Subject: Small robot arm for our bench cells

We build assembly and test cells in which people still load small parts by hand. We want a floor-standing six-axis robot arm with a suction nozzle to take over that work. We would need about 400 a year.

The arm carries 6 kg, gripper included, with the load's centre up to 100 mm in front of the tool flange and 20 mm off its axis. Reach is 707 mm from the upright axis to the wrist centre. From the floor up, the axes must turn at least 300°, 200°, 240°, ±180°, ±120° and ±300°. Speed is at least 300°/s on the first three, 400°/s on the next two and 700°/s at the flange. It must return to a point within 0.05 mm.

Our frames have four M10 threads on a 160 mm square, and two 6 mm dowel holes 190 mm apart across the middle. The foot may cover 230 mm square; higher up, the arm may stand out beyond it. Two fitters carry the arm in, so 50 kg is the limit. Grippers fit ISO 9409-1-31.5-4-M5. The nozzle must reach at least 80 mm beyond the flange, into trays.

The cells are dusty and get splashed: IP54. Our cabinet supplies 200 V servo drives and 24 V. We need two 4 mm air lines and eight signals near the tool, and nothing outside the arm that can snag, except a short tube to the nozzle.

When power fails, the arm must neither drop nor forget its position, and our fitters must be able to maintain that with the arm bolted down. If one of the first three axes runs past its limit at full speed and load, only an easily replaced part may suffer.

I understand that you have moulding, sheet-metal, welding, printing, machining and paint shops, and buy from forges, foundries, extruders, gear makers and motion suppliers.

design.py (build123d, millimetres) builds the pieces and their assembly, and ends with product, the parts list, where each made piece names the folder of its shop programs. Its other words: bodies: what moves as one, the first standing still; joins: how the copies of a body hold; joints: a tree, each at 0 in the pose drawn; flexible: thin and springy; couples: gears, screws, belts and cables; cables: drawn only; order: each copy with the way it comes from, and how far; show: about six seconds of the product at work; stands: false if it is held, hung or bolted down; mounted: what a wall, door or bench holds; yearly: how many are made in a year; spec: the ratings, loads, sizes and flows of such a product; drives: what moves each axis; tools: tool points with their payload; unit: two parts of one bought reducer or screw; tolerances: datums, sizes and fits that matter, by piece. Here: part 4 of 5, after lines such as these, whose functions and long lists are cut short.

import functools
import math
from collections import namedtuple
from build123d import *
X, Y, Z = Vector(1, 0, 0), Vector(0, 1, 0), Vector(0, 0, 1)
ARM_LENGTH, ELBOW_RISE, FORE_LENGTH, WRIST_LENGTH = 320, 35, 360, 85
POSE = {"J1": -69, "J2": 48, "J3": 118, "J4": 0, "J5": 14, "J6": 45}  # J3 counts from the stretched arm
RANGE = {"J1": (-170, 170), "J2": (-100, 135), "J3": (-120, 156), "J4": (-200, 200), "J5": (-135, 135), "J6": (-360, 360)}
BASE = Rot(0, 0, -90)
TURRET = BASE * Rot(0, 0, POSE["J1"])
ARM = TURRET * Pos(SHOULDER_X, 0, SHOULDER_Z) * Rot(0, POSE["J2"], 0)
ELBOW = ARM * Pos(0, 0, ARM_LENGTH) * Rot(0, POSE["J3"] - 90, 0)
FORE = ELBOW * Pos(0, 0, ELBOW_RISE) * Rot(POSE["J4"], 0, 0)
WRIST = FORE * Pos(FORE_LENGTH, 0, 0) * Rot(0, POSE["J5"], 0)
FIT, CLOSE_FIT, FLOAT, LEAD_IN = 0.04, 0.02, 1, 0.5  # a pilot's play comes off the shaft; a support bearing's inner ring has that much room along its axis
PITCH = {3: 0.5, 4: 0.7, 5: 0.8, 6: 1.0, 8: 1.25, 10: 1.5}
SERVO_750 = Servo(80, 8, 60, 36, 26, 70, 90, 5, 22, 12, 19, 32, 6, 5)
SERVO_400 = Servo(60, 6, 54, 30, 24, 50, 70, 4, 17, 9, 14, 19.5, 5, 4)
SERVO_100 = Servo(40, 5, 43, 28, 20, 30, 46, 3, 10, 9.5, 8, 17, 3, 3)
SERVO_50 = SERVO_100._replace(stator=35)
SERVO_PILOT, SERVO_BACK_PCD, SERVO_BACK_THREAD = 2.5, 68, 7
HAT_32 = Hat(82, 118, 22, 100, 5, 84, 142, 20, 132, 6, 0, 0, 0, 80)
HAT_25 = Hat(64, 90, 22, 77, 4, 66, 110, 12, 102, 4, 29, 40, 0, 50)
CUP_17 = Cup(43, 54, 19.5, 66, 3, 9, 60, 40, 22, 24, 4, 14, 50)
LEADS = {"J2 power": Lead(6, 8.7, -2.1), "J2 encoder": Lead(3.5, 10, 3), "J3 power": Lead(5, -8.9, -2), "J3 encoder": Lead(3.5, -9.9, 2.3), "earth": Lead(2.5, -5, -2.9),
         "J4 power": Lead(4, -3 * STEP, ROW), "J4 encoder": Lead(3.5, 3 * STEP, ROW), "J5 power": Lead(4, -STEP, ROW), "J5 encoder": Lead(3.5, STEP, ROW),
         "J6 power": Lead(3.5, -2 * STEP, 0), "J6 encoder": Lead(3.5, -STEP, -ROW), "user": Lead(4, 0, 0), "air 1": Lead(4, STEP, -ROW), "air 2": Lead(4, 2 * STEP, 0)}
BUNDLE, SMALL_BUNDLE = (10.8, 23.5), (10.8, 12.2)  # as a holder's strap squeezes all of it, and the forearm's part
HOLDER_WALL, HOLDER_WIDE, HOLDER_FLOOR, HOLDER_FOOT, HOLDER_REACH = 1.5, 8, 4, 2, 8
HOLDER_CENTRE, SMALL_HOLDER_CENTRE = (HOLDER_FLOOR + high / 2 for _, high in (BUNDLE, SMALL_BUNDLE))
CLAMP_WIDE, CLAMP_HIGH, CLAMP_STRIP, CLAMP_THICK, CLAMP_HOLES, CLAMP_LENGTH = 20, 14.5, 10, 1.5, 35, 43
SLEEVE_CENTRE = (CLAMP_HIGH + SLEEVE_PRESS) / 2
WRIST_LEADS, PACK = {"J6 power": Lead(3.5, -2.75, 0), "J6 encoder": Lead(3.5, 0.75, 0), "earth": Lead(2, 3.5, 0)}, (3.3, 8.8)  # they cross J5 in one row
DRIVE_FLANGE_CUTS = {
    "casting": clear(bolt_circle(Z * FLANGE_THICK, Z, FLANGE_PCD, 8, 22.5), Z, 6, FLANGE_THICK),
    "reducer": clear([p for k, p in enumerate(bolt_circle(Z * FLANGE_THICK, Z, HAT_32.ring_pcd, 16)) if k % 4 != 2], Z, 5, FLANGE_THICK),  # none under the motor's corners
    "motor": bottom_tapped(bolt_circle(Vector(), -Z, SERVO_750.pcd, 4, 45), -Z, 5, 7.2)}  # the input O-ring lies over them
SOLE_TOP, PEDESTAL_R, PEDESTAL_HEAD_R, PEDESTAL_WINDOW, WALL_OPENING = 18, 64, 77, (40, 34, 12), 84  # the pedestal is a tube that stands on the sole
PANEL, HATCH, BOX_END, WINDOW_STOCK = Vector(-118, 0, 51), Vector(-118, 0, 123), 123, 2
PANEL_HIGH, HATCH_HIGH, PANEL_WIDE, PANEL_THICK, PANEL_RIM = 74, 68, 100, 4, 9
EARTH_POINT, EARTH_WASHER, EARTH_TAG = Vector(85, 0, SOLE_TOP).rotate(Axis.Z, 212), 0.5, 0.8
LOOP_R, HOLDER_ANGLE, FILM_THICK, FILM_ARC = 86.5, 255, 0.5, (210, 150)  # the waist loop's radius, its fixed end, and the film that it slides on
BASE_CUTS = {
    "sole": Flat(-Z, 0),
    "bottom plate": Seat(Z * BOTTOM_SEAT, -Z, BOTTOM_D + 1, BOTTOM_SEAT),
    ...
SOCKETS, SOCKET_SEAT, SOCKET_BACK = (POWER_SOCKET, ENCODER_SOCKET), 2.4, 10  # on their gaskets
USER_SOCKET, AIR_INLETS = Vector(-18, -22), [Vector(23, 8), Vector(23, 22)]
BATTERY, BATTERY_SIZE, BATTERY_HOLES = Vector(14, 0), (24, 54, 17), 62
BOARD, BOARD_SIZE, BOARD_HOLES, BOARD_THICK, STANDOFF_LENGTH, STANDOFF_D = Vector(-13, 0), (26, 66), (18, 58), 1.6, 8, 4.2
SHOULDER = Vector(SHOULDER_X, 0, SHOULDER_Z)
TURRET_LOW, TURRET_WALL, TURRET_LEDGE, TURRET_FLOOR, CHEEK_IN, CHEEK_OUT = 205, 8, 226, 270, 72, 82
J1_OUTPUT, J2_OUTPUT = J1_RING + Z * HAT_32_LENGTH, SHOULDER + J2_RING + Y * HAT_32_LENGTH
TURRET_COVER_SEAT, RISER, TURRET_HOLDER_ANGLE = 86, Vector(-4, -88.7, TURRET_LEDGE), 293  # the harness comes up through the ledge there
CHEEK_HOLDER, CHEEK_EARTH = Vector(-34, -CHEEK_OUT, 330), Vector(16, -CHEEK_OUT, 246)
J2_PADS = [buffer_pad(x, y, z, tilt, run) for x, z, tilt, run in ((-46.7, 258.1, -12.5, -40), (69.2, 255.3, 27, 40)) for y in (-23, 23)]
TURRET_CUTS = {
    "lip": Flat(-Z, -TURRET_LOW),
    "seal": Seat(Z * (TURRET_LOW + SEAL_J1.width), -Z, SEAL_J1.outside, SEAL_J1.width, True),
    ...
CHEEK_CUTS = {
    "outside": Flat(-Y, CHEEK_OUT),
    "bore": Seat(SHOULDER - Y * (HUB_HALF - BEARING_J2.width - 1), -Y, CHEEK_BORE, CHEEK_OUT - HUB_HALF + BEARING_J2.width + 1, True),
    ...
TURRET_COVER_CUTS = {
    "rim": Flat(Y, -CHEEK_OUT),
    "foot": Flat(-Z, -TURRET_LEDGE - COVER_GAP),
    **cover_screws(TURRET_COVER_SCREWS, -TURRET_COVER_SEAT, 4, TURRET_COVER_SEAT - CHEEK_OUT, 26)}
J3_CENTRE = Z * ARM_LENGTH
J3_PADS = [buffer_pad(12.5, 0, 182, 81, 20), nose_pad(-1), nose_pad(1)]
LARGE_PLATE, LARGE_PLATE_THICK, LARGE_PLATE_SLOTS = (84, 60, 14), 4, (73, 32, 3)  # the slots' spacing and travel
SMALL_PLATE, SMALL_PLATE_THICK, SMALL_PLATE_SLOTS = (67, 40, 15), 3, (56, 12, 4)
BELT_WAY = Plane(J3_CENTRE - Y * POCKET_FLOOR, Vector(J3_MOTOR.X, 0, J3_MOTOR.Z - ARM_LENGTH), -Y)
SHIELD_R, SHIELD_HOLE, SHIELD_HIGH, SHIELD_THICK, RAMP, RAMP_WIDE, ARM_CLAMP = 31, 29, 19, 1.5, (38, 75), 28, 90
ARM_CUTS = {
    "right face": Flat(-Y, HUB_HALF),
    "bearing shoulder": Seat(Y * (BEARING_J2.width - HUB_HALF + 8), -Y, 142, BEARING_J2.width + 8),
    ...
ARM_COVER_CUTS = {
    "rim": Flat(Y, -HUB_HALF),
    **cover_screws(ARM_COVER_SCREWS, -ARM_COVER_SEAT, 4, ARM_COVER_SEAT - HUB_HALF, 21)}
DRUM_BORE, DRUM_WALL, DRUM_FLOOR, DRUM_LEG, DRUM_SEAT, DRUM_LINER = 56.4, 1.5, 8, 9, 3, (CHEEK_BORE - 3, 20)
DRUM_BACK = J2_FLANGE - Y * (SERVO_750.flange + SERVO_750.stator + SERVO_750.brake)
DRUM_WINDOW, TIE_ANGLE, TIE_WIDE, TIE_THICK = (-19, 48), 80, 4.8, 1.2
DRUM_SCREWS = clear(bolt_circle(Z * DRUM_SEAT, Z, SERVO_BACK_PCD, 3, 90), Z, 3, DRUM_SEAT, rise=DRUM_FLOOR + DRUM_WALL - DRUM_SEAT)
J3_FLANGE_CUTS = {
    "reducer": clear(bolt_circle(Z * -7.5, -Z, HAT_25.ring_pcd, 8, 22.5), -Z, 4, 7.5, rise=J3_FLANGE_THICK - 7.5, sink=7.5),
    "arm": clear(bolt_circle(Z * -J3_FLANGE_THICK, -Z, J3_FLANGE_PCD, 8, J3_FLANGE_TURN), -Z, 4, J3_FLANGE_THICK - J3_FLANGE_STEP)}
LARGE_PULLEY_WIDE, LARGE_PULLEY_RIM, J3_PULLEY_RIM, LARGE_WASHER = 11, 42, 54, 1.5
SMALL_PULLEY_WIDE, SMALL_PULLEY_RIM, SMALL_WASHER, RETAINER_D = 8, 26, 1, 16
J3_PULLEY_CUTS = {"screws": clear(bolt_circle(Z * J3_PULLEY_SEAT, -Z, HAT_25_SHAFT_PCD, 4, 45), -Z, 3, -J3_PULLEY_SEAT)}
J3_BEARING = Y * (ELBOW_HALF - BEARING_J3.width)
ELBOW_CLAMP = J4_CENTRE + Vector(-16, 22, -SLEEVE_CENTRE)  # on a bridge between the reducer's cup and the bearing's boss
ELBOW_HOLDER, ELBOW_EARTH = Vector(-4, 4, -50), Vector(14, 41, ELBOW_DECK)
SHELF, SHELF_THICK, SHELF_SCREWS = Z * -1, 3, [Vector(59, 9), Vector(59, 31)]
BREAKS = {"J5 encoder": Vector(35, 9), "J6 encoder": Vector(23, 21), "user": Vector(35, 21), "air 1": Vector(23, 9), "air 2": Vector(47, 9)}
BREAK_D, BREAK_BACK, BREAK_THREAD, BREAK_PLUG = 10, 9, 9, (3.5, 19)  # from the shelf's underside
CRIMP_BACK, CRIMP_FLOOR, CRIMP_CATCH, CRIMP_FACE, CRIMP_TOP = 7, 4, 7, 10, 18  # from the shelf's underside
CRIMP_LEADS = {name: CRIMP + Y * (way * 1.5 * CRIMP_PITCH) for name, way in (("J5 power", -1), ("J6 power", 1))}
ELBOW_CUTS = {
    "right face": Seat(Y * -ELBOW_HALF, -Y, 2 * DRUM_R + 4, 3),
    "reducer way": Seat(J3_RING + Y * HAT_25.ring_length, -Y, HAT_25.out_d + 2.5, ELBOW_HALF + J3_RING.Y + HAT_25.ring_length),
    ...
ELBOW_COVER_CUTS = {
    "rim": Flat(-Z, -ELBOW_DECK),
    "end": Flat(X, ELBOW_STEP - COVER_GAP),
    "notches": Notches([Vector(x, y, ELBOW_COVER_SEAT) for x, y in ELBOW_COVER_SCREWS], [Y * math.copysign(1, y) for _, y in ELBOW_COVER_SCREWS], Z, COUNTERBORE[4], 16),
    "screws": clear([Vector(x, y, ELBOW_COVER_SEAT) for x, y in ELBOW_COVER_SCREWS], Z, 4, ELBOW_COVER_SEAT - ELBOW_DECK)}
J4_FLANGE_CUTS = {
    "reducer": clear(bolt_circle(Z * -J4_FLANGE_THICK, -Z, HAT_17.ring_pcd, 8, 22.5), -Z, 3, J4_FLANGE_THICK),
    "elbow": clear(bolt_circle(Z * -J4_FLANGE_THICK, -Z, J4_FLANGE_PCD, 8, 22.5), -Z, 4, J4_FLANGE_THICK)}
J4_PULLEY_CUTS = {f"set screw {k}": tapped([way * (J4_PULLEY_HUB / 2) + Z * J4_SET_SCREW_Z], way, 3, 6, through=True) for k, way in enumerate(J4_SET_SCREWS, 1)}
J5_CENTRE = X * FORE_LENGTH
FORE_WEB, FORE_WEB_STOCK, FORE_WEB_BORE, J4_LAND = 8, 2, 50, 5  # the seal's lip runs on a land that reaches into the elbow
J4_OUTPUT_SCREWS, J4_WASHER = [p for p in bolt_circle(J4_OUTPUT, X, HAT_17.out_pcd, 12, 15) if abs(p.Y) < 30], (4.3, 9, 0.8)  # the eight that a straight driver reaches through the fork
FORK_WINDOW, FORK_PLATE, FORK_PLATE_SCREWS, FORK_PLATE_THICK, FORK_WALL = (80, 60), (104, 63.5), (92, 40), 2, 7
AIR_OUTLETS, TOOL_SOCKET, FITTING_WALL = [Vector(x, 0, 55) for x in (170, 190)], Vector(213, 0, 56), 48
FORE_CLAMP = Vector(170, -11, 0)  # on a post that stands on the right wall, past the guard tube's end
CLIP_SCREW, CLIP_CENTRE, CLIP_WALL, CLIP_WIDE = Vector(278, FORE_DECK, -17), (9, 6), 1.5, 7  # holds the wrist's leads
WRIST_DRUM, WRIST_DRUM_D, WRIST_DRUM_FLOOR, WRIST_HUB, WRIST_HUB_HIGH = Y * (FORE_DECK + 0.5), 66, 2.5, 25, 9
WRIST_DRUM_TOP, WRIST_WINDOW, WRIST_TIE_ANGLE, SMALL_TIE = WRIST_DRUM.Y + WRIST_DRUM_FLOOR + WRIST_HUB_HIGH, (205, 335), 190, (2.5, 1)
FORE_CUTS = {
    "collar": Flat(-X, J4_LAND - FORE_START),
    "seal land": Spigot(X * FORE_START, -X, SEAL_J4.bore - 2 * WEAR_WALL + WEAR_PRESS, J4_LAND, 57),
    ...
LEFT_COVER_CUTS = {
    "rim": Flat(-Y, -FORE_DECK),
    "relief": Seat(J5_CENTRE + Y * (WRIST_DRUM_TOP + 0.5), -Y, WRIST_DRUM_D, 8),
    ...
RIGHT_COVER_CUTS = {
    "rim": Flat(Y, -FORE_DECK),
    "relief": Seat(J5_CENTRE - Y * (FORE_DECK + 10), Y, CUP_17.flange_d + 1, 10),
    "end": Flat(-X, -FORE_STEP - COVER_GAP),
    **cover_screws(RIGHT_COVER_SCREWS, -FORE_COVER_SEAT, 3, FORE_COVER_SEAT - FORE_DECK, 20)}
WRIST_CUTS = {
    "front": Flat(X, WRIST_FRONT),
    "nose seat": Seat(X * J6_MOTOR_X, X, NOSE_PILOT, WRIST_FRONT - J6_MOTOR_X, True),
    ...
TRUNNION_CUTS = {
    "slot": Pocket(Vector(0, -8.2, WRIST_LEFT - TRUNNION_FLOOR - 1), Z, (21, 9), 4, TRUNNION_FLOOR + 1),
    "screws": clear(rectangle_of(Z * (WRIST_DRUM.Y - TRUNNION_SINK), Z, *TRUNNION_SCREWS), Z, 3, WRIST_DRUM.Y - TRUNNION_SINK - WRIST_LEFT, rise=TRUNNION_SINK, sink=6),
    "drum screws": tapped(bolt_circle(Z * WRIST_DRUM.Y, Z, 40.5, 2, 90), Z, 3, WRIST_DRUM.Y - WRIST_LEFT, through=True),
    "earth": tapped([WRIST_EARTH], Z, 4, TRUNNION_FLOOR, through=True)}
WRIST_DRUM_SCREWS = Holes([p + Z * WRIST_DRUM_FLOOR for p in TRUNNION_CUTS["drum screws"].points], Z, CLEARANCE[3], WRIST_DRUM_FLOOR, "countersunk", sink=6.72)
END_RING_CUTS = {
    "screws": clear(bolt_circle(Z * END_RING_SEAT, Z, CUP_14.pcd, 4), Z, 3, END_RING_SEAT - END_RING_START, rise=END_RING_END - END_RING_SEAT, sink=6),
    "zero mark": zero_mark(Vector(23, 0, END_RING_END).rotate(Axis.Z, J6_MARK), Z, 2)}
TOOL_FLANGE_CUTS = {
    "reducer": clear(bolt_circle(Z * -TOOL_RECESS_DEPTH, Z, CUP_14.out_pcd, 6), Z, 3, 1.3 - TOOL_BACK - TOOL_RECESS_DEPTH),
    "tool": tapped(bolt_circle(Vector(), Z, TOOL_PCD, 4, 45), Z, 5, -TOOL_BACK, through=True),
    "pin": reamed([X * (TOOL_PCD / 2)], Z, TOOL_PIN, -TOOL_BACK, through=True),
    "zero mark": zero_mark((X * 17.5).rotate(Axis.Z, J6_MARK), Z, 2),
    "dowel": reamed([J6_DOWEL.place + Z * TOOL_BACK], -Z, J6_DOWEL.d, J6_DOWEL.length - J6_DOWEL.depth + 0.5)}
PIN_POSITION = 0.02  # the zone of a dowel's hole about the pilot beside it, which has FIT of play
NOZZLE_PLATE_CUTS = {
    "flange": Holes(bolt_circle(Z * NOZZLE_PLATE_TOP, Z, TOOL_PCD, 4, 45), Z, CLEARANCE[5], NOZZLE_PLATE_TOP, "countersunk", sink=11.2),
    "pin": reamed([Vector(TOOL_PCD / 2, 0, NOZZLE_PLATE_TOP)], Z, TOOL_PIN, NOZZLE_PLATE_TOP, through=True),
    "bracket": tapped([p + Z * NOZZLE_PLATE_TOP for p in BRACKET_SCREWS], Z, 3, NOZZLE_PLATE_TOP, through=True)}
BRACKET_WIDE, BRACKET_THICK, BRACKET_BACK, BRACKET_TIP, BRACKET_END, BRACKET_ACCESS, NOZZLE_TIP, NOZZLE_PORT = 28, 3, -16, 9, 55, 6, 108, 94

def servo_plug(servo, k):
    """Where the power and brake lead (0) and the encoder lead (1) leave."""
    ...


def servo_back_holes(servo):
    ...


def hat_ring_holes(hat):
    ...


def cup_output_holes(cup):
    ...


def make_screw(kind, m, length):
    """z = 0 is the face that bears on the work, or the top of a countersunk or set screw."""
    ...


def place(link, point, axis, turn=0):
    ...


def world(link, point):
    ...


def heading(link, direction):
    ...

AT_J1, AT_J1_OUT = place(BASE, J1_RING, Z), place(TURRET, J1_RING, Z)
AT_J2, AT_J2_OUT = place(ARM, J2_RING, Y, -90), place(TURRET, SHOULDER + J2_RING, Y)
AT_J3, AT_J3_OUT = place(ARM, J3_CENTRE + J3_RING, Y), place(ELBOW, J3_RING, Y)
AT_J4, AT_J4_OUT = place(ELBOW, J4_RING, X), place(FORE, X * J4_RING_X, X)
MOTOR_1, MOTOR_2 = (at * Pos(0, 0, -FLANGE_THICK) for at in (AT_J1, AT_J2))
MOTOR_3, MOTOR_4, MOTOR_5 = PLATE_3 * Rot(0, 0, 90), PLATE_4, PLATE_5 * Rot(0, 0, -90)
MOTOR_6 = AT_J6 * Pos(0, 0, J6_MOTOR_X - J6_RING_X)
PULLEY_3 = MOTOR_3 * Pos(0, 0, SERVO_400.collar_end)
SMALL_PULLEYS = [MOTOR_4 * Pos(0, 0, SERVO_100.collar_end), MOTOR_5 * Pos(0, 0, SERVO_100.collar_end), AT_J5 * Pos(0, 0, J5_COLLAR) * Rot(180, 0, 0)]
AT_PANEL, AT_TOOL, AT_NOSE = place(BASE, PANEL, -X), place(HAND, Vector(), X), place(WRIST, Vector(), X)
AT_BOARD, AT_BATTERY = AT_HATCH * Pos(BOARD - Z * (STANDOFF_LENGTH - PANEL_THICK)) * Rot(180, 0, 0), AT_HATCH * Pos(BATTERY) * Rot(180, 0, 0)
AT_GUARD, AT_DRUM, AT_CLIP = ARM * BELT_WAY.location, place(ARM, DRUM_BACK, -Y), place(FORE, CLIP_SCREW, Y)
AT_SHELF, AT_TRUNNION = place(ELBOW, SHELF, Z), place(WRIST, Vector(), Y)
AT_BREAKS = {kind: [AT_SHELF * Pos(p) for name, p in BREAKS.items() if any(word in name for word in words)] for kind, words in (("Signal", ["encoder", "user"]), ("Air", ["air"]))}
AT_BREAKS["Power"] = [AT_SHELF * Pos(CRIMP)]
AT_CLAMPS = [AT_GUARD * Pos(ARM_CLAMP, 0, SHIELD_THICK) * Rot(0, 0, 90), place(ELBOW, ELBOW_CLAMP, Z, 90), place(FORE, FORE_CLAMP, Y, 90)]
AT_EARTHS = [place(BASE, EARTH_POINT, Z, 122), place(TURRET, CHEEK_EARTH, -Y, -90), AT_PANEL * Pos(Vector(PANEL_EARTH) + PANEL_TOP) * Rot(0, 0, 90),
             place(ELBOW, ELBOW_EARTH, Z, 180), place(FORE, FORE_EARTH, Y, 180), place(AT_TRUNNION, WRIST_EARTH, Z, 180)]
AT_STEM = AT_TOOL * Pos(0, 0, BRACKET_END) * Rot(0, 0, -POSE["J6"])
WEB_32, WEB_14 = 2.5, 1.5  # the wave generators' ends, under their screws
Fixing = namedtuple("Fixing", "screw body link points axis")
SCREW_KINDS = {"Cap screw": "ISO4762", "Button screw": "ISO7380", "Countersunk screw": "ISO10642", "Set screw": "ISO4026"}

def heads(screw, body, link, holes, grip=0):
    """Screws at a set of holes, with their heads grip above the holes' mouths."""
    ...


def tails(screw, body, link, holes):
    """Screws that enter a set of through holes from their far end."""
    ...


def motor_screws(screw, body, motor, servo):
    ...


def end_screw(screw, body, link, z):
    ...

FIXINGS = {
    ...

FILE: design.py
    "earth": heads("Button screw M4x6", "base", BASE, BASE_CUTS["earth"], EARTH_WASHER + EARTH_TAG),
    "outside earth": heads("Button screw M4x12", "base", BASE, BASE_CUTS["outside earth"], PANEL_THICK + EARTH_WASHER + EARTH_TAG),
    "base holder": heads("Button screw M3x8", "base", BASE, BASE_CUTS["holder"], HOLDER_FOOT),
    "J1 motor": motor_screws("Cap screw M5x14", "base", MOTOR_1, SERVO_750),
    "J1 generator": end_screw("Cap screw M5x12", "J1 rotor", MOTOR_1, SERVO_750.shaft_end + 0.5 + WEB_32),
    "J1 flange": heads("Cap screw M6x20", "base", MOTOR_1, DRIVE_FLANGE_CUTS["casting"]),
    "J1 ring": tails("Cap screw M5x20", "base", MOTOR_1, DRIVE_FLANGE_CUTS["reducer"]),
    "J1 output": heads("Cap screw M6x30", "turret", TURRET, TURRET_CUTS["J1 screws"], HAT_32.out_length),
    "J2 output": heads("Cap screw M6x30", "turret", TURRET, TURRET_CUTS["J2 screws"], HAT_32.out_length),
    "cheek": tails("Cap screw M6x20", "turret", TURRET, CHEEK_CUTS["bolts"]),
    "turret holder": heads("Button screw M3x6", "turret", TURRET, TURRET_CUTS["holder"], HOLDER_FOOT),
    "cheek holder": heads("Button screw M3x6", "turret", TURRET, CHEEK_CUTS["holder"], HOLDER_FOOT),
    "cheek earth": heads("Button screw M4x6", "turret", TURRET, CHEEK_CUTS["earth"], EARTH_WASHER + EARTH_TAG),
    "turret cover": heads("Cap screw M4x12", "turret", TURRET, TURRET_COVER_CUTS["screws"]),
    "J2 motor": motor_screws("Cap screw M5x14", "upper arm", MOTOR_2, SERVO_750),
    "J2 generator": end_screw("Cap screw M5x12", "J2 rotor", MOTOR_2, SERVO_750.shaft_end + 0.5 + WEB_32),
    "J2 flange": heads("Cap screw M6x20", "upper arm", MOTOR_2, DRIVE_FLANGE_CUTS["casting"]),
    "J2 ring": tails("Cap screw M5x20", "upper arm", MOTOR_2, DRIVE_FLANGE_CUTS["reducer"]),
    "cable drum": heads("Cap screw M3x8", "upper arm", AT_DRUM, DRUM_SCREWS),
    "J3 ring": heads("Cap screw M4x16", "upper arm", AT_J3, J3_FLANGE_CUTS["reducer"]),
    "J3 flange": heads("Cap screw M4x10", "upper arm", AT_J3, J3_FLANGE_CUTS["arm"]),
    "J3 stub": Fixing("Cap screw M6x40", "upper arm", ARM, [J3_CENTRE + J3_BEARING - Y * FLOAT], -Y),
    "J3 pulley": heads("Cap screw M3x20", "J3 input", AT_J3, J3_PULLEY_CUTS["screws"]),
    "J3 motor": motor_screws("Cap screw M4x10", "upper arm", MOTOR_3, SERVO_400),
    "J3 plate": heads("Cap screw M4x10", "upper arm", ARM, ARM_CUTS["plate screws"], LARGE_PLATE_THICK),
    "J3 motor pulley": end_screw("Button screw M4x10", "J3 rotor", PULLEY_3, LARGE_PULLEY_WIDE + LARGE_WASHER),
    "arm clamp": heads("Cap screw M3x8", "upper arm", ARM, ARM_CUTS["clamp screws"], SHIELD_THICK + CLAMP_THICK),
    "arm cover": heads("Cap screw M4x16", "upper arm", ARM, ARM_COVER_CUTS["screws"]),
    "J3 output": heads("Cap screw M4x20", "elbow", ELBOW, ELBOW_CUTS["J3 screws"], HAT_25.out_length),
    "J4 ring": heads("Cap screw M3x16", "elbow", AT_J4, J4_FLANGE_CUTS["reducer"]),
    "J4 flange": tails("Cap screw M4x16", "elbow", AT_J4, J4_FLANGE_CUTS["elbow"]),
    **{f"J4 pulley {k}": heads("Set screw M3x6", "J4 input", AT_J4, holes) for k, holes in enumerate(J4_PULLEY_CUTS.values(), 1)},
    "J4 motor": motor_screws("Cap screw M3x8", "elbow", MOTOR_4, SERVO_100),
    "J4 plate": heads("Cap screw M4x10", "elbow", ELBOW, ELBOW_CUTS["plate screws"], SMALL_PLATE_THICK),
    "J4 motor pulley": end_screw("Button screw M3x8", "J4 rotor", SMALL_PULLEYS[0], SMALL_PULLEY_WIDE + SMALL_WASHER),
    "elbow clamp": heads("Cap screw M3x6", "elbow", ELBOW, ELBOW_CUTS["clamp screws"], CLAMP_THICK),
    "elbow holder": heads("Button screw M3x6", "elbow", ELBOW, ELBOW_CUTS["holder"], HOLDER_FOOT),
    "shelf": heads("Cap screw M3x8", "elbow", ELBOW, ELBOW_CUTS["shelf screws"], SHELF_THICK),
    "elbow earth": heads("Button screw M4x6", "elbow", ELBOW, ELBOW_CUTS["earth"], EARTH_WASHER + EARTH_TAG),
    "elbow cover": heads("Cap screw M4x25", "elbow", ELBOW, ELBOW_COVER_CUTS["screws"]),
    "J4 output": Fixing("Cap screw M4x16", "forearm", FORE, [p + X * (FORE_WEB + J4_WASHER[2]) for p in J4_OUTPUT_SCREWS], X),
    "forearm earth": heads("Button screw M4x6", "forearm", FORE, FORE_CUTS["earth"], EARTH_WASHER + EARTH_TAG),
    "forearm clamp": heads("Cap screw M3x6", "forearm", FORE, FORE_CUTS["clamp screws"], CLAMP_THICK),
    "fork plate": heads("Button screw M3x8", "forearm", FORE, FORE_CUTS["fork plate"], FORK_PLATE_THICK),
    "J5 housing": heads("Cap screw M3x12", "forearm", FORE, FORE_CUTS["J5 screws"], CUP_17.flange_end - CUP_17.flange_start),
    "J5 motor": motor_screws("Cap screw M3x8", "forearm", MOTOR_5, SERVO_100),
    "J5 plate": heads("Cap screw M4x10", "forearm", FORE, FORE_CUTS["plate screws"], SMALL_PLATE_THICK),
    "J5 motor pulley": end_screw("Button screw M3x8", "J5 rotor", SMALL_PULLEYS[1], SMALL_PULLEY_WIDE + SMALL_WASHER),
    "J5 pulley": end_screw("Button screw M3x8", "J5 input", SMALL_PULLEYS[2], SMALL_PULLEY_WIDE + SMALL_WASHER),
    "cable clip": heads("Cap screw M3x8", "forearm", FORE, FORE_CUTS["clip screw"], CLIP_WALL),
    "left cover": heads("Cap screw M3x10", "forearm", FORE, LEFT_COVER_CUTS["screws"]),
    "left cheek": heads("Cap screw M6x16", "forearm", FORE, LEFT_COVER_CUTS["cheek screws"]),
    "right cover": heads("Cap screw M3x10", "forearm", FORE, RIGHT_COVER_CUTS["screws"]),
    "J5 output": heads("Cap screw M4x8", "wrist", WRIST, WRIST_CUTS["J5 screws"]),

    "trunnion": heads("Cap screw M3x12", "wrist", AT_TRUNNION, TRUNNION_CUTS["screws"]),
    "wrist earth": heads("Button screw M4x6", "wrist", AT_TRUNNION, TRUNNION_CUTS["earth"], EARTH_WASHER + EARTH_TAG),
    "wrist drum": heads("Countersunk screw M3x8", "wrist", AT_TRUNNION, WRIST_DRUM_SCREWS),
    "J6 motor": motor_screws("Cap screw M3x10", "wrist", MOTOR_6, SERVO_50),
    "J6 generator": end_screw("Button screw M3x8", "J6 rotor", MOTOR_6, SERVO_50.shaft_end + 0.5 + WEB_14),
    "end ring": heads("Cap screw M3x40", "wrist", AT_NOSE, END_RING_CUTS["screws"]),
    "tool flange": heads("Cap screw M3x10", "flange", AT_TOOL, TOOL_FLANGE_CUTS["reducer"]),
    "nozzle plate": heads("Countersunk screw M5x12", "flange", AT_TOOL, NOZZLE_PLATE_CUTS["flange"]),
    "nozzle bracket": heads("Cap screw M3x8", "flange", AT_TOOL, NOZZLE_PLATE_CUTS["bracket"], BRACKET_THICK)}


def screws(key):
    """The names of one set's copies."""
    keys, own = list(FIXINGS), FIXINGS[key]
    before = sum(len(FIXINGS[k].points) for k in keys[:keys.index(key)] if FIXINGS[k].screw == own.screw)
    return [f"{own.screw}-{before + k + 1}" for k in range(len(own.points))]


def all_of(name):
    """Every copy of one size of screw, in its place."""
    kind, size = name.rsplit(" M", 1)
    screw = make_screw(SCREW_KINDS[kind], *map(int, size.split("x")))
    return [place(f.link, p, f.axis) * screw for f in FIXINGS.values() if f.screw == name for p in f.points]


# ================================================================ harness
LINKS = {"base": BASE, "turret": TURRET, "upper arm": ARM, "elbow": ELBOW, "forearm": FORE, "wrist": WRIST}
COLOURS = {"plus": "#c0281e plastic", "minus": "black plastic", "power": "#e06a10 plastic", "encoder": "grey plastic", "user": "grey plastic", "air": "#1f6fd0 plastic", "earth": "#7fb82a plastic"}
Hold = namedtuple("Hold", "body centre way wide reach", defaults=[CLAMP_STRIP / 2])  # the harness runs straight there, with its rows toward wide
BEND = 3.6  # a single lead's bends, in diameters
# J1: the two legs of the waist's U-loop add up to this angle, and its bight has a radius of 85; at J1 = 170 the upper leg is just used up.
LOOP_ARC, LOOP_LOW, LOOP_HIGH = 212, SOLE_TOP + HOLDER_CENTRE, J1_OUTPUT.Z - HOLDER_CENTRE
# J2: a clock spring round the drum, as radius and angle from forward. Of its 515 mm, J2 = 135 winds up 500; at -100 it opens into the cover's neck, with room for 530.
SPIRAL = [(62, 180), (62, -90), (DRUM_BORE / 2 + DRUM_WALL + BUNDLE[0] / 2 + 0.2, -235)]
# J3: 260 mm lie free between the clamps of upper arm and elbow. No lead is twisted at J3 = 18, the middle of the range.
# J4: 300 mm lie free between the elbow's floor and the forearm's clamp, in a slack U and then along the axis. At J4 = 0 they are not twisted.
# J5: a clock spring of 242 mm round the wrist drum, as radius and angle. J5 = -135 winds up 228 of them; at 135 it opens toward the cover, with room for 253.
WRIST_SPIRAL = [(31, -90), (WRIST_HUB / 2 + PACK[0] / 2, WRIST_TIE_ANGLE + 360)]
# The service loop: the harness rises from the sockets and arches over before its first holder, which lets the connector plate out by 110 mm.
ARCH_R, ARCH_ANGLES, ARCH_START, ARCH_TOP = 84, (186, 229), 92, 132
DIVE = Vector(46, DRUM_BACK.Y, -2)  # along the J2 motor's front flat


def corners(body, *points):
    return [(body, Vector(world(LINKS[body], p))) for p in points]


def course(bends, radius):
    """Body, point and heading along straights and arcs; a corner has the radius, or what its neighbours leave."""
    bodies, points = zip(*bends)
    runs = [b - a for a, b in zip(points, points[1:])]
    ways = [run.normalized() for run in runs]
    turns = [0, *(math.radians(a.get_angle(b)) for a, b in zip(ways, ways[1:])), 0]
    room = [run.length / max(math.tan(a / 2) + math.tan(b / 2), 0.001) for run, a, b in zip(runs, turns, turns[1:])]
    out, last = [(bodies[0], points[0], ways[0])], points[0]
    for k in range(1, len(points)):
        way, arc = ways[k - 1], [(points[k], ways[k - 1])]
        if turns[k] > 0.001:
            r, inward, count = min(radius, *room[k - 1:k + 1]), (ways[k] - way * way.dot(ways[k])).normalized(), math.ceil(turns[k] / 0.55)
            start = points[k] - way * (r * math.tan(turns[k] / 2))
            arc = [(start + way * (r * math.sin(a)) + inward * (r - r * math.cos(a)), way * math.cos(a) + inward * math.sin(a)) for a in (turns[k] * i / count for i in range(count + 1))]
        count = math.ceil((arc[0][0] - last).length / 30)
        for point, ahead in [*((last + (arc[0][0] - last) * (i / count), way) for i in range(1, count)), *arc]:
            if min((point - out[-1][1]).length, (point - points[-1]).length) > 2.5:
                out.append((bodies[k], point, ahead))
        last = arc[-1][0]
    return [*out, (bodies[-1], points[-1], ways[-1])]


def stretch(start, bends, radius, end):
    """The harness's middle from one hold to the next, with the direction of its rows, and their twist in radians per mm."""
    spine = course([*corners(start.body, start.centre + start.way * start.reach), *bends, *corners(end.body, end.centre - end.way * end.reach)], radius)
    for k, hold in ((0, start), (-1, end)):
        spine[k] = (*spine[k][:2], Vector(heading(LINKS[hold.body], hold.way)))
    wides, lengths = [Vector(heading(LINKS[start.body], start.wide))], [0]
    for (_, a, before), (_, b, after) in zip(spine, spine[1:]):
        wides.append(wides[-1] - (before + after) * (wides[-1].dot(after) / (1 + before.dot(after))))
        lengths.append(lengths[-1] + (b - a).length)
    wanted = Vector(heading(LINKS[end.body], end.wide))
    twist, out = math.atan2(wides[-1].cross(wanted).dot(spine[-1][2]), wides[-1].dot(wanted)), []
    for (body, point, way), wide, t in zip(spine, wides, (s / lengths[-1] for s in lengths)):
        angle = twist * t * t * (3 - 2 * t)
        out.append((body, point, way, wide * math.cos(angle) + way.cross(wide) * math.sin(angle), 6 * twist * t * (1 - t) / lengths[-1]))
    return out if start.reach else out[1:]


def beside(spine, along, across):
    offsets = [wide * along + wide.cross(way) * across for _, _, way, wide, _ in spine]
    return [(body, p + offset, (way + way.cross(offset) * twist).normalized()) for (body, p, way, _, twist), offset in zip(spine, offsets)]


def polar(r, angle, z):
    return Vector(r, 0, z).rotate(Axis.Z, angle)


def steps(start, end, pitch=22):
    """The middles of even steps, and how far out a corner lies there if its arcs are to lie on the circle."""
    count = round(abs(end - start) / pitch)
    return [(start + (end - start) * (k + 0.5) / count, 1 / math.cos(math.radians(end - start) / count / 2)) for k in range(count)]


def waist_loop():
    low, high, end = LOOP_LOW, LOOP_HIGH, TURRET_HOLDER_ANGLE + POSE["J1"]
    turn, r = (LOOP_ARC + HOLDER_ANGLE + end) / 2, (high - low) / 2
    bight = [polar(LOOP_R, turn + math.degrees(r * math.sin(math.radians(a)) / LOOP_R), low + r - r * math.cos(math.radians(a))) for a, _ in steps(0, 180)]
    return [*corners("base", *(polar(LOOP_R * out, a, low) for a, out in steps(HOLDER_ANGLE, turn)), *bight),
            *corners("turret", *(polar(LOOP_R * out, a - POSE["J1"], high) for a, out in steps(turn, end)))]


def round_drum(r, angle):
    return Vector(r, -CHEEK_OUT - HOLDER_CENTRE, 0).rotate(Axis.Y, -angle)


def shoulder_spiral():
    (outer, start), (_, leaves), (inner, lands) = SPIRAL
    free = [round_drum(outer * out, a) for a, out in steps(start, leaves, 36)]
    falling = [round_drum((outer + (inner - outer) * (a - leaves) / (lands - leaves)) * out, a) for a, out in steps(leaves, lands, 36)]
    wound = [round_drum(inner * out, a) for a, out in steps(lands + POSE["J2"], TIE_ANGLE - 360, 36)]
    return [*corners("turret", *(SHOULDER + p for p in free + falling)), *corners("upper arm", *wound)]


def round_wrist(r, angle):
    return Vector(r, WRIST_DRUM_TOP - PACK[1] / 2, 0).rotate(Axis.Y, -angle)


def wrist_spiral():
    (outer, start), (inner, tie) = WRIST_SPIRAL
    end = tie - POSE["J5"]
    turns = [(a, round_wrist((outer + (inner - outer) * min((a - start) / (end - 30 - start), 1)) * out, a)) for a, out in steps(start, end, 45)]
    return [*corners("forearm", *(J5_CENTRE + p for a, p in turns if a < end - 180)), *corners("wrist", *(p.rotate(Axis.Y, -POSE["J5"]) for a, p in turns if a >= end - 180))]


def on_guard(s, high):
    return BELT_WAY.from_local_coords((s, 0, high))


ARCH_HOLD = Hold("base", polar(ARCH_R, ARCH_ANGLES[0], ARCH_START), Z, Y.rotate(Axis.Z, ARCH_ANGLES[0]), 1)
FLOOR_HOLD = Hold("elbow", ELBOW_HOLDER + Z * SMALL_HOLDER_CENTRE, -X, -Z, HOLDER_WIDE / 2)
CLIP_HOLD = Hold("forearm", CLIP_SCREW + Vector(0, CLIP_CENTRE[1], -CLIP_CENTRE[0]), X, Y, CLIP_WIDE / 2)
# Each stretch: its corners, their radius, and the hold that it runs to. Holds without reach are not clamped; leads only leave there.
STRETCHES = {
    "arch": (corners("base", *(polar(ARCH_R, a, ARCH_TOP) for a in ARCH_ANGLES), polar(LOOP_R, ARCH_ANGLES[1] - 3, LOOP_LOW), polar(LOOP_R + 0.5, HOLDER_ANGLE - 6, LOOP_LOW)), 33,
             Hold("base", polar(LOOP_R, HOLDER_ANGLE, LOOP_LOW), Y.rotate(Axis.Z, HOLDER_ANGLE), -Z, HOLDER_WIDE / 2)),
    "waist": (waist_loop(), 100, Hold("turret", polar(LOOP_R, TURRET_HOLDER_ANGLE, LOOP_HIGH), -Y.rotate(Axis.Z, TURRET_HOLDER_ANGLE), Z, HOLDER_WIDE / 2)),
    "riser": (corners("turret", polar(LOOP_R, TURRET_HOLDER_ANGLE - 5, LOOP_HIGH), (RISER.X, RISER.Y, LOOP_HIGH)), 29, Hold("turret", RISER + Z * 8, Z, X, 0)),
    "cheek": (corners("turret", RISER + Z * 26, CHEEK_HOLDER - Vector(0, HOLDER_CENTRE, 22)), 80, Hold("turret", CHEEK_HOLDER - Y * HOLDER_CENTRE, Z, -Y)),
    "spiral": (shoulder_spiral(), 100, Hold("upper arm", round_drum(SPIRAL[-1][0], TIE_ANGLE), -Z.rotate(Axis.Y, -TIE_ANGLE), -Y, TIE_WIDE / 2)),
    "dive": (corners("upper arm", round_drum(45, 46), (DIVE.X, -CHEEK_OUT - HOLDER_CENTRE, DIVE.Z)), 26, Hold("upper arm", DIVE + Y * 12, Y, -Z, 9)),
    "hub": (corners("upper arm", (DIVE.X, -26, DIVE.Z)), 25, Hold("upper arm", Vector(DIVE.X, -26, 30), Z, Y, 0)),
    "shank": (corners("upper arm", (DIVE.X, -26, 44), (9.5, -36, 84)), 28, Hold("upper arm", Vector(9.5, -36, 150), Z, Y.rotate(Axis.Z, 35), 0)),
    "window": (corners("upper arm", (9.5, -36, 181), on_guard(142.5, SHIELD_THICK + SLEEVE_CENTRE + 3), on_guard(108, SHIELD_THICK + SLEEVE_CENTRE)), 19.5,
               Hold("upper arm", on_guard(ARM_CLAMP, SHIELD_THICK + SLEEVE_CENTRE), -BELT_WAY.x_dir, -BELT_WAY.y_dir)),
    "J3": ([*corners("upper arm", on_guard(RAMP[1] + 5, SHIELD_THICK + SLEEVE_CENTRE), on_guard(RAMP[0], 29), on_guard(0, 29)), *corners("elbow", *((x, ELBOW_CLAMP.Y, z) for x, z in ((0, 0), (-39, 0), (-39, ELBOW_RISE))))],
           17.5, Hold("elbow", ELBOW_CLAMP + Z * SLEEVE_CENTRE, X, -Y)),
    "J4": ([*corners("elbow", (-49, 2, FLOOR_HOLD.centre.Z), (-49, 0, 41), (10, -2, 41), (56, 0, ELBOW_RISE)), *corners("forearm", X * 146, FORE_CLAMP + Vector(-10, SLEEVE_CENTRE))], 60,
           Hold("forearm", FORE_CLAMP + Y * SLEEVE_CENTRE, X, Z)),
    "J5": ([*corners("forearm", CLIP_HOLD.centre + X * 20, J5_CENTRE + round_wrist(*WRIST_SPIRAL[0]) - X * 14), *wrist_spiral()], 60,
           Hold("wrist", round_wrist(*WRIST_SPIRAL[1]), Z.rotate(Axis.Y, -WRIST_TIE_ANGLE), Y, 0))}
STARTS = {**dict(zip(STRETCHES, [ARCH_HOLD, *(end for _, _, end in STRETCHES.values())])), "J4": FLOOR_HOLD, "J5": CLIP_HOLD}
SPINES = {name: stretch(STARTS[name], *rest) for name, rest in STRETCHES.items()}
SPINES["waist"] = [(body, p, way, way.cross(Vector(p.X, p.Y)).normalized(), 0) for body, p, way, _, _ in SPINES["waist"]]  # flat against the wall


def plug(body, motor, servo, k, off=0):
    """A lead's end on its motor's plug; from an angled plug it leaves along the motor, lying off its face."""
    return body, Vector(world(motor, servo_plug(servo, k) - X * off))


def barrel(body, earth, side=0, straight=9):
    """Into a tag's barrel; where two wires share it, each has a side."""
    return [(body, Vector(world(earth, Vector(-8, side * 1.2, EARTH_WASHER + 7 + rise)))) for rise in (straight, 0)]


def into_shelf(name, straight):
    top = SHELF_THICK + 11.5 if "air" in name else CRIMP_TOP if name in CRIMP_LEADS else BREAK_PLUG[1]
    return corners("elbow", *(SHELF + (BREAKS | CRIMP_LEADS)[name] + Z * (top + rise) for rise in (straight, 0)))


def from_shelf(name, straight, *points):
    back = 11 - SHELF_THICK if "air" in name else CRIMP_BACK if name in CRIMP_LEADS else BREAK_BACK
    return corners("elbow", *(SHELF + (BREAKS | CRIMP_LEADS)[name] - Z * (back + drop) for drop in (0, straight)), *points)


def from_panel(back, *points):
    """Straight out of a socket or fitting, which reaches so far into the base, to a first corner, and on."""
    return corners("base", (PANEL.X + back, *points[0][1:]), *points)


def onto_board(x, y, height=10):
    return [("base", Vector(world(AT_BOARD, (x, y, z)))) for z in (height, BOARD_THICK)]


FITTING_BACK, CLIP_STRAIGHT = 7, 20
# A lead comes to the start of a stretch by its own corners, and the last length before it is straight.
HEADS = {
    "J2 power": ("arch", 8, from_panel(SOCKET_BACK, (-53, 7, 44))),
    "J3 power": ("arch", 11, from_panel(SOCKET_BACK, (-77, 28, 45))),
    "J4 power": ("arch", 4, from_panel(SOCKET_BACK, (-98, 18, 53))),
    "J5 power": ("arch", 28, from_panel(SOCKET_BACK, (-89, 12, 46))),
    "J6 power": ("arch", 12, from_panel(SOCKET_BACK, (-88, 19, 44))),
    "earth": ("arch", 12, from_panel(SOCKET_BACK, (-77, 24, 44))),
    "J2 encoder": ("arch", 8, from_panel(SOCKET_BACK, (-84, -31, 64))),
    "J3 encoder": ("arch", 18, from_panel(SOCKET_BACK, (-97, -17, 68))),
    "J4 encoder": ("arch", 10, from_panel(SOCKET_BACK, (-88, -27, 70))),
    "J5 encoder": ("arch", 8, from_panel(SOCKET_BACK, (-91, -20, 70))),
    "J6 encoder": ("arch", 16, from_panel(SOCKET_BACK, (-70, -19, 60))),
    "user": ("arch", 11, from_panel(FITTING_BACK, (-88, USER_SOCKET.Y, PANEL.Z + USER_SOCKET.X), (-92, -15, 61))),
    "air 1": ("arch", 16, from_panel(FITTING_BACK, (-102, AIR_INLETS[0].Y, PANEL.Z + AIR_INLETS[0].X), (-87, -2, 70))),
    "air 2": ("arch", 21, from_panel(FITTING_BACK, (-95, AIR_INLETS[1].Y, PANEL.Z + AIR_INLETS[1].X), (-73, -1, 54))),
    "earth, turret": ("spiral", 14, [*barrel("turret", AT_EARTHS[1], 1, 12)[::-1], *corners("turret", (-7, -92, 283))]),
    "earth, elbow": ("J4", 17, [*barrel("elbow", AT_EARTHS[3], 1, 10)[::-1], *corners("elbow", (40, 30, 80), (30, 38, 20), (26, 31, -27))]),
    "J5 power, forearm": ("J4", 15, from_shelf("J5 power", 13, (22, 23, -36))),
    "J6 power, forearm": ("J4", 14, from_shelf("J6 power", 15, (29, 19, -38))),
    "J5 encoder, forearm": ("J4", 16, from_shelf("J5 encoder", 14, (26, 8, -45))),
    "J6 encoder, forearm": ("J4", 16, from_shelf("J6 encoder", 10, (23, 11, -33))),
    "user, forearm": ("J4", 17, from_shelf("user", 13, (26, 11, -39))),
    "air 1, forearm": ("J4", 18, from_shelf("air 1", 10, (24, 4, -33))),
    "air 2, forearm": ("J4", 18, from_shelf("air 2", 14, (30, 3, -43))),
    "earth, wrist": ("J5", 20, [*barrel("forearm", AT_EARTHS[4], -1, 20)[::-1], *corners("forearm", (204, 20, -28), (241, 47, -28))])}
# It leaves at the end of a stretch, and runs straight on for a length before its own corners.
TAILS = {
    "earth": ("riser", 5, [*corners("turret", (-21, -102, 252)), *barrel("turret", AT_EARTHS[1], -1, 9)]),
    "J2 power": ("dive", 22, [*corners("upper arm", (56, -35, -49), (-12, -20, -48)), plug("upper arm", MOTOR_2, SERVO_750, 0, 3)]),
    "J2 encoder": ("dive", 5, [*corners("upper arm", (34, -35, -39), (12, -37, -44)), plug("upper arm", MOTOR_2, SERVO_750, 1, 1.8)]),
    "J3 power": ("hub", 9, [*corners("upper arm", (-9, -28, 72), (-20, 35, 98)), plug("upper arm", MOTOR_3, SERVO_400, 0)]),
    "J3 encoder": ("hub", 10, [*corners("upper arm", (6, -35, 69), (-37, 41, 90)), plug("upper arm", MOTOR_3, SERVO_400, 1)]),
    "J4 power": ("J3", 35, [*corners("elbow", (15, 23, 80)), plug("elbow", MOTOR_4, SERVO_100, 0, 2)]),
    "J4 encoder": ("J3", 24, [*corners("elbow", (1, 25, 66)), plug("elbow", MOTOR_4, SERVO_100, 1, 1.8)]),
    "J5 power": ("J3", 31, [*corners("elbow", (32, 22, 41)), *into_shelf("J5 power", 20)]),
    "J6 power": ("J3", 22, [*corners("elbow", (28, 30, 36)), *into_shelf("J6 power", 18)]),
    "J5 encoder": ("J3", 19, [*corners("elbow", (22, 17, 41)), *into_shelf("J5 encoder", 20)]),
    "J6 encoder": ("J3", 14, [*corners("elbow", (7, 23, 31)), *into_shelf("J6 encoder", 13)]),
    "user": ("J3", 20, [*corners("elbow", (18, 22, 35)), *into_shelf("user", 18)]),
    "air 1": ("J3", 13, [*corners("elbow", (9, 14, 30)), *into_shelf("air 1", 16)]),
    "air 2": ("J3", 16, [*corners("elbow", (28, 10, 44)), *into_shelf("air 2", 28)]),
    "earth, turret": ("J3", 15, [*corners("elbow", (9, 36, 39), (4, 32, 82)), *barrel("elbow", AT_EARTHS[3], -1, 10)]),
    "earth, elbow": ("J4", 16, [*corners("forearm", (190, -6, -15)), *barrel("forearm", AT_EARTHS[4], 1, 10)]),
    "J5 power, forearm": ("J4", 26, [*corners("forearm", (188, 40, -6)), plug("forearm", MOTOR_5, SERVO_100, 0)]),
    "J5 encoder, forearm": ("J4", 23, [*corners("forearm", (188, 39, 6)), plug("forearm", MOTOR_5, SERVO_100, 1)]),
    "user, forearm": ("J4", 35, corners("forearm", (199, 3, 24), TOOL_SOCKET - Z * 22, TOOL_SOCKET - Z * 11)),
    "air 1, forearm": ("J4", 24, corners("forearm", AIR_OUTLETS[1] - Z * 25, AIR_OUTLETS[1] - Z * 11)),
    "air 2, forearm": ("J4", 31, corners("forearm", (185, 6, 26), AIR_OUTLETS[0] - Z * 18, AIR_OUTLETS[0] - Z * 11)),
    "J6 power, forearm": ("J4", 16, corners("forearm", (201, 11, -20), (245, 41, -30))),
    "J6 encoder, forearm": ("J4", 18, corners("forearm", (203, 2, -25), (248, 43, -20)))}
# Past the tie on the wrist drum, the leads lie still in the trunnion.
WRIST_TAILS = {
    "J6 power, forearm": ("J5", 8, [*corners("wrist", (5, 40, -15), (7, 38, -2), (10, 33, 11), (-10, 23, 10)), plug("wrist", MOTOR_6, SERVO_50, 0, 1.75)]),
    "J6 encoder, forearm": ("J5", 10, [*corners("wrist", (0, 47, -16), (11, 40, -6), (8, 39, 14), (-12, 23, 5)), plug("wrist", MOTOR_6, SERVO_50, 1, 1.75)]),
    "earth, wrist": ("J5", 7, [*corners("wrist", (-3, 53, -10)), *barrel("wrist", AT_EARTHS[5], 0, 11)])}
# The leads that stay in the base have service loops of their own: under the J1 motor, under the arch, and beside the hatch.
BASE_LEADS = {
    "J1 power": (6, [*from_panel(SOCKET_BACK, (-80, 10, 32), (-49, 5, 58), (-24, 54, 12), (56, 28, 13), (33, -60, 12), (-42, -5, 7)), plug("base", MOTOR_1, SERVO_750, 0, 3)]),
    "J1 encoder": (3.5, [*from_panel(SOCKET_BACK, (-93, -28, 62), (-53, -1, 43), (-28, -44, 25), (46, -30, 30), (30, 49, 25), (-48, 10, 20)), plug("base", MOTOR_1, SERVO_750, 1, 1.8)]),
    "earth of the base": (2.5, [*from_panel(SOCKET_BACK, (-87, 19, 41), (-71, -41, 16), (-84, -27, 113), (-52, -54, 112)), *barrel("base", AT_EARTHS[0], 0, 28)]),
    "board to encoder socket, plus": (1.5, [*from_panel(SOCKET_BACK, (-100, -28, 74), (-96, -44, 84), (-96, -44, 144), (-105, -38, 144), (-102, -38, 101)), *onto_board(-9, -5, 14)]),
    "board to encoder socket, minus": (1.5, [*from_panel(SOCKET_BACK, (-100, -24, 75), (-98, -42, 86), (-98, -42, 142), (-105, -33, 142), (-105, -33, 106)), *onto_board(-9, 1)]),
    **{f"cell to board, {pole}": (1.5, [("base", Vector(world(AT_BOARD, (BATTERY.X - BATTERY_SIZE[0] / 2 - BOARD.X, y, 8)))), *onto_board(9, y, 8)]) for pole, y in (("plus", -11), ("minus", -9))}}


def cable(name, d, through):
    colour = next(colour for word, colour in COLOURS.items() if word in name)
    return {"d": d, "finish": colour, "through": [[body, [round(v, 2) for v in point], [round(v, 4) for v in way]] for body, point, way in through]}


def onward(sample, length):
    body, point, way = sample
    return body, point + way * length


def in_bundle(name, first, last):
    """A lead's diameter, and its way through the stretches from first to last."""
    (d, along, across), names = (WRIST_LEADS if first == "J5" else LEADS)[name.split(",")[0]], list(SPINES)
    return d, beside([sample for key in names[names.index(first):names.index(last) + 1] for sample in SPINES[key]], along, across)


def harness_lead(name):
    (first, before, bends), through = HEADS[name], []
    for last, after, tail in (tails[name] for tails in (TAILS, WRIST_TAILS) if name in tails):
        d, middle = in_bundle(name, first, last)
        through += [*course([*bends, onward(middle[0], -before), onward(middle[0], 0)], BEND * d)[bool(through):-1], *middle]
        first, before, bends = "J5", CLIP_STRAIGHT, [onward(middle[-1], 0), onward(middle[-1], after), *tail]
    return cable(name, d, [*through, *course(bends, BEND * d)[1:]])


CABLES = [
    *map(harness_lead, HEADS),
    *(cable(name, d, course(bends, BEND * d)) for name, (d, bends) in BASE_LEADS.items()),
    # The vacuum tube hangs in a free loop from the forearm to the nozzle. The stem's port swivels, so the tube stays still while J6 turns; here its end is drawn fixed to the stem.
    cable("air", 4, [(body, world(link, point), heading(link, way)) for body, link, point, way in (
        ("forearm", FORE, AIR_OUTLETS[0] + Z * 4, Z), ("forearm", FORE, AIR_OUTLETS[0] + Z * 20, Z), ("forearm", FORE, (250, 0, 163), (4, 0, 1)),
        ("flange", AT_STEM, (150, 0, 15), (-1, 0, 1)), ("flange", AT_STEM, (30, 0, NOZZLE_PORT - BRACKET_END), -X), ("flange", AT_STEM, (18, 0, NOZZLE_PORT - BRACKET_END), -X))])]

# ================================================================ the product
YELLOW, BRIGHT, ZINC, STEEL = "#f5b800 paint", "aluminium", "zinc steel", "steel"


def made(name, material, finish):
    return {name: {"folder": name.lower().replace(" ", "_"), "material": material, "finish": finish}}


def bought(name, finish, material, grams, threads=()):
    return {"bought": name, "finish": finish, "material": material, "grams": grams, **({"threads": list(threads)} if threads else {})}


def thread(m, start, end, male=False, pitch=None):
    return {"male": male, "d": m, "pitch": pitch or PITCH[m], "from": [round(v, 3) for v in start], "to": [round(v, 3) for v in end]}


def servo_pieces(watts, newton_metres, servo, grams, rpm=6000):
    name = f"AC servo motor {watts} W 200 V {newton_metres} N m {rpm} rpm, with 24 V brake and 17-bit absolute encoder"
    end = thread(servo.end_screw, Z * servo.shaft_end, Z * (servo.shaft_end - 2.5 * servo.end_screw))
    back = [thread(3, p, p + Z * SERVO_BACK_THREAD) for p in servo_back_holes(servo)]
    return {f"Servo {watts} W stator": bought(name, "black paint", "steel", grams[0]), f"Servo {watts} W rotor": bought(name, STEEL, "steel", grams[1], [end]),
            f"Servo {watts} W brake": bought(name, "dark grey paint", "steel", grams[2], back), f"Servo {watts} W encoder": bought(name, "#8c1a1a plastic", "PBT-GF30", grams[3])}


def reducer_pieces(size, name, grams, ring=(), output=(), generator=()):
    return {f"{size} circular spline": bought(name, STEEL, "steel", grams[0], ring), f"{size} flexspline": bought(name, "blackened steel", "steel", grams[1], output),
            f"{size} wave generator": bought(name, STEEL, "steel", grams[2], generator)}


def ring_threads(hat):
    return [thread(hat.ring_screw, p, p + Z * (3 * hat.ring_screw)) for p in hat_ring_holes(hat)]


def cup_threads(cup):
    return [thread(cup.out_screw, p, p - Z * 6.5) for p in cup_output_holes(cup)]


def seal_piece(seal, kind, grams):
    return bought(f"{kind} {seal.bore} x {seal.outside} x {seal.width} NBR", "black rubber", "rubber NBR", grams)


def close_fit(point, d, size):
    """A pilot or a dowel's hole that is held to its place, by a point on its axis."""
    return {"at": [round(v, 3) for v in point], "d": d, "size": size, "position": PIN_POSITION}


def copies(name, *numbers):
    return [f"{name}-{k}" for k in numbers or (1,)]


def servo_case(watts, k=1):
    return [f"Servo {watts} W {part}-{k}" for part in ("stator", "brake", "encoder")]


def servo_unit(watts, k=1):
    return [*servo_case(watts, k), f"Servo {watts} W rotor-{k}"]


def reducer_unit(size, k=1, parts=("circular spline", "flexspline", "wave generator")):
    return [f"{size} {part}-{k}" for part in parts]


def bearing_unit(name):
    return [f"{name} outer ring-1", f"{name} inner ring-1"]


def breaks(half):
    return [f"{kind} break {half}-{k + 1}" for kind in ("Power", "Signal") for k in range(len(AT_BREAKS[kind]))]


GEAR_SET, J4_WASHERS = ("circular spline", "flexspline"), [f"Washer-{k + 1}" for k in range(len(J4_OUTPUT_SCREWS))]
BODIES = {
    "base": ["Base-1", "Bottom plate-1", "Connector plate-1", "Power socket-1", "Encoder socket-1", "Signal socket-1", *copies("Air fitting", 1, 2),
             "Battery hatch-1", "Hatch gasket-1", "Battery box-1", "Battery board-1", "J1 wear sleeve-1", "Stop bush-1",
             *copies("Standoff", 1, 2, 3, 4), *copies("Earth tag", 1, 3), *copies("Toothed washer", 1, 3), "Harness holder-1", "Slide film-1", "Stop pin-1", "Stop sleeve-1",
             "Drive flange-1", "Seal carrier-1", "Carrier O-ring-1", "Motor seal-1", "Input O-ring-1", *servo_case(750), "Size 32 circular spline-1"],
    "turret": ["Turret-1", "Turret cheek-1", "Turret cover-1", *copies("Size 32 flexspline", 1, 2), *copies("Output O-ring", 1, 2), "J1 seal-1",
               *copies("Harness holder", 2, 3), "Earth tag-2", "Toothed washer-2", *copies("Large buffer", 1, 2, 3, 4), "J2 bearing inner ring-1"],
    "upper arm": ["Upper arm-1", "Arm cover-1", "Drive flange-2", "Seal carrier-2", "Carrier O-ring-2", "Motor seal-2", "Input O-ring-2", *servo_case(750, 2), "Size 32 circular spline-2",
                  "J2 seal-1", "J2 bearing outer ring-1", "Cable drum-1", "Cable tie-1", "J3 flange-1", "Size 25 circular spline-1", "J3 stub-1", "J3 bearing inner ring-1",
                  *servo_case(400), "Large motor plate-1", "J3 belt-1", "Pulley guard-1", "Cable clamp-1", "Cable sleeve-1", "Large buffer-5", *copies("Small buffer", 1, 2)],
    "elbow": ["Elbow-1", "Elbow cover-1", "Size 25 flexspline-1", "J3 seal-1", "J3 bearing outer ring-1", "J3 guard tube-1", "J4 flange-1", "Hollow 17 circular spline-1", "J4 seal-1",
              *servo_case(100), "Small motor plate-1", "J4 belt-1", "Cable clamp-2", "Cable sleeve-2", "Small harness holder-1", "Earth tag-4", "Toothed washer-4",
              "Connector shelf-1", *breaks("socket"), *breaks("plug"), *copies("Air fitting", 5, 6)],
    "forearm": ["Forearm-1", "Left cover-1", "Right cover-1", "Hollow 17 flexspline-1", "J4 guard tube-1", "Cable clamp-3", "Small cable sleeve-1", "Fork plate-1",
                *copies("Air fitting", 3, 4), "Signal socket-2", "Cable clip-1", *servo_case(100, 2), "Small motor plate-2", "J5 belt-1",
                "Compact 17 circular spline-1", "J5 bearing outer ring-1", "J4 wear sleeve-1", "J4 dowel-1", *J4_WASHERS, "Earth tag-5", "Toothed washer-5"],
    "wrist": ["Wrist housing-1", "Wrist nose-1", "End ring-1", "Compact 17 flexspline-1", "J5 dowel-1", *servo_case(50), "Compact 14 circular spline-1", "J6 motor O-ring-1", "J6 reducer O-ring-1",
              "Trunnion-1", "J5 bearing inner ring-1", "Wrist drum-1", "Small cable tie-1", "Earth tag-6", "Toothed washer-6"],
    "flange": ["Tool flange-1", "Compact 14 flexspline-1", "J6 dowel-1", "Dowel-1", "Nozzle plate-1", "Nozzle bracket-1", "Suction stem-1", "Stem nut-1"],
    "J1 rotor": ["Servo 750 W rotor-1", "Size 32 wave generator-1"],
    "J2 rotor": ["Servo 750 W rotor-2", "Size 32 wave generator-2"],
    "J3 input": ["Size 25 wave generator-1", "J3 pulley-1"],
    "J3 rotor": ["Servo 400 W rotor-1", "Large pulley-1", "Large pulley washer-1"],
    "J4 input": ["Hollow 17 wave generator-1", "J4 pulley-1"],
    "J4 rotor": ["Servo 100 W rotor-1", "Small pulley-1", "Pulley retainer-1"],
    "J5 input": ["Compact 17 wave generator-1", "Small pulley-3", "Small pulley washer-2"],
    "J5 rotor": ["Servo 100 W rotor-2", "Small pulley-2", "Small pulley washer-1"],
    "J6 rotor": ["Servo 50 W rotor-1", "Compact 14 wave generator-1"]}


def hinge(name, on, moves, link, axis):
    travel = {"range": [end - POSE[name] for end in RANGE[name]]} if name in RANGE else {}
    return {"name": name, "type": "hinge", "on": on, "moves": moves, "at": world(link, Vector()), "axis": heading(link, axis), **travel}


def put(names, link=None, direction=None, travel=300):
    names = [names] if isinstance(names, str) else names
    return {"put": names, **({"from": heading(link, direction), "travel": travel} if link else {})}


def put_by(name, link, *moves):
    """In several straight moves, listed from its place outward."""
    return {"put": [name], "path": [[round(v * Vector(move).length, 3) for v in heading(link, move)] for move in moves]}


def drive_in(key):
    return put(screws(key), FIXINGS[key].link, FIXINGS[key].axis)


def group(name, *steps):
    return {"group": name, "steps": list(steps)}


def drive_module(k, motor):
    """The key goes into the shaft after the seal has passed; it is one solid with the rotor"""
    return group(f"J{k} module", put(f"Seal carrier-{k}"), put(f"Motor seal-{k}", motor, Z), put(f"Carrier O-ring-{k}", motor, Z), put(servo_unit(750, k), motor, -Z),
                 put(f"Size 32 wave generator-{k}", motor, Z), drive_in(f"J{k} generator"))


def buffers(size, link, pads, first=1):
    return [put(f"{size} buffer-{k}", link, pad.axis, 40) for k, pad in enumerate(pads, first)]


def clamp_on(k, sleeve, key):
    return [put(sleeve, AT_CLAMPS[k - 1], Z), put(f"Cable clamp-{k}", AT_CLAMPS[k - 1], Z), drive_in(key)]


def earth_on(k, key):
    return [put(f"Toothed washer-{k}", AT_EARTHS[k - 1], Z), put(f"Earth tag-{k}", AT_EARTHS[k - 1], Z), drive_in(key)]

def belt_motor(joint, plate, unit, pulley, motor, *more):
    return group(f"{joint} motor", put(plate), put(unit, motor, -Z), drive_in(f"{joint} motor"), put(pulley, motor, Z), *more)


# The main harness is threaded as the links go together, and through J3 once the stub and the guard tube are in. The forearm's harness comes ready made: its M8 sockets and its crimped
# power contacts pass the J4 guard tube one behind the other, and then the J4 belt's loop. The contacts of both harnesses click into their housings after threading.
# The clamps on both sides of J3 are tightened with that joint in the middle of its range, after each lead has been let untwist.
# Both harnesses are clamped before the J4 motor goes in; they have no step of their own
# For a new J4 belt the motor comes out, the plugs are pulled, and shelf and leads are passed through the belt; no lead is cut.
# No dowel is pressed through a bearing: J4's goes into the bare reducer, whose output ring lies on a ring anvil, and those of J5 and J6 into wrist housing and tool flange, against a depth stop.
# The J3 and J6 motors are plugged outside and slid in, on the slack of their leads. A belt is pulled taut by a spring balance on its motor, and the plate is screwed down.
ORDER = [
    put("Base-1"), put("J1 wear sleeve-1", BASE, Z, 40), put("Stop bush-1", BASE, Z, 60), put("Slide film-1", BASE, Z), put("Harness holder-1", BASE, Z), drive_in("base holder"), *earth_on(1, "earth"),
    put("Drive flange-1", BASE, Z), drive_in("J1 flange"),
    group("turret", put("Turret-1"), put("J1 seal-1", TURRET, -Z),
          group("J1 gear", put(reducer_unit("Size 32", 1, GEAR_SET)), put("Input O-ring-1", AT_J1, -Z), put("Output O-ring-1", AT_J1, Z)),
          put("@J1 gear", TURRET, -Z), drive_in("J1 output"), put("Harness holder-2", TURRET, -Z), drive_in("turret holder"), *buffers("Large", TURRET, J2_PADS)),
    put("@turret", BASE, Z), drive_in("J1 ring"), drive_module(1, MOTOR_1), put("@J1 module", BASE, -Z), drive_in("J1 motor"),
    put("Stop pin-1", BASE, Z, 80), put("Stop sleeve-1", BASE, Z, 60),
    group("J2 gear", put(reducer_unit("Size 32", 2, GEAR_SET)), put("Input O-ring-2", AT_J2, -Z), put("Output O-ring-2", AT_J2, Z)),
    put("@J2 gear", TURRET, -Y), drive_in("J2 output"),
    group("upper arm", put("Upper arm-1"), put("Drive flange-2", ARM, Y), drive_in("J2 flange"), put("J2 seal-1", ARM, Y), put(bearing_unit("J2 bearing"), ARM, -Y),
          *buffers("Large", ARM, J3_PADS[:1], 5), *buffers("Small", ARM, J3_PADS[1:])),
    put("@upper arm", ARM, -Y), drive_in("J2 ring"), put("Turret cheek-1", TURRET, -Y), drive_in("cheek"),
    drive_module(2, MOTOR_2), put("@J2 module", ARM, -Y), drive_in("J2 motor"), put("Cable drum-1", ARM, -Y), drive_in("cable drum"),
    group("elbow", put("Elbow-1"), put(bearing_unit("J3 bearing"), ELBOW, Y), put(reducer_unit("Size 25"), ELBOW, -Y), drive_in("J3 output"), put("J3 seal-1", ELBOW, -Y),
          group("J4 gear", put(reducer_unit("Hollow 17")), put("J4 dowel-1", AT_J4, Z, 40), put("J4 flange-1", AT_J4, -Z), drive_in("J4 ring"),
                put("J4 pulley-1", AT_J4, -Z), drive_in("J4 pulley 1"), drive_in("J4 pulley 2")),
          put("@J4 gear", ELBOW, X), drive_in("J4 flange"), put("J4 seal-1", ELBOW, X), put("Small harness holder-1", ELBOW, Z), drive_in("elbow holder")),
    put("@elbow", ARM, Z), put("J3 flange-1", ARM, -Y), drive_in("J3 ring"), drive_in("J3 flange"), put("J3 stub-1", ARM, -Y), drive_in("J3 stub"),
    put("J3 pulley-1", ARM, -Y), drive_in("J3 pulley"), put("J3 guard tube-1", ARM, -Y),
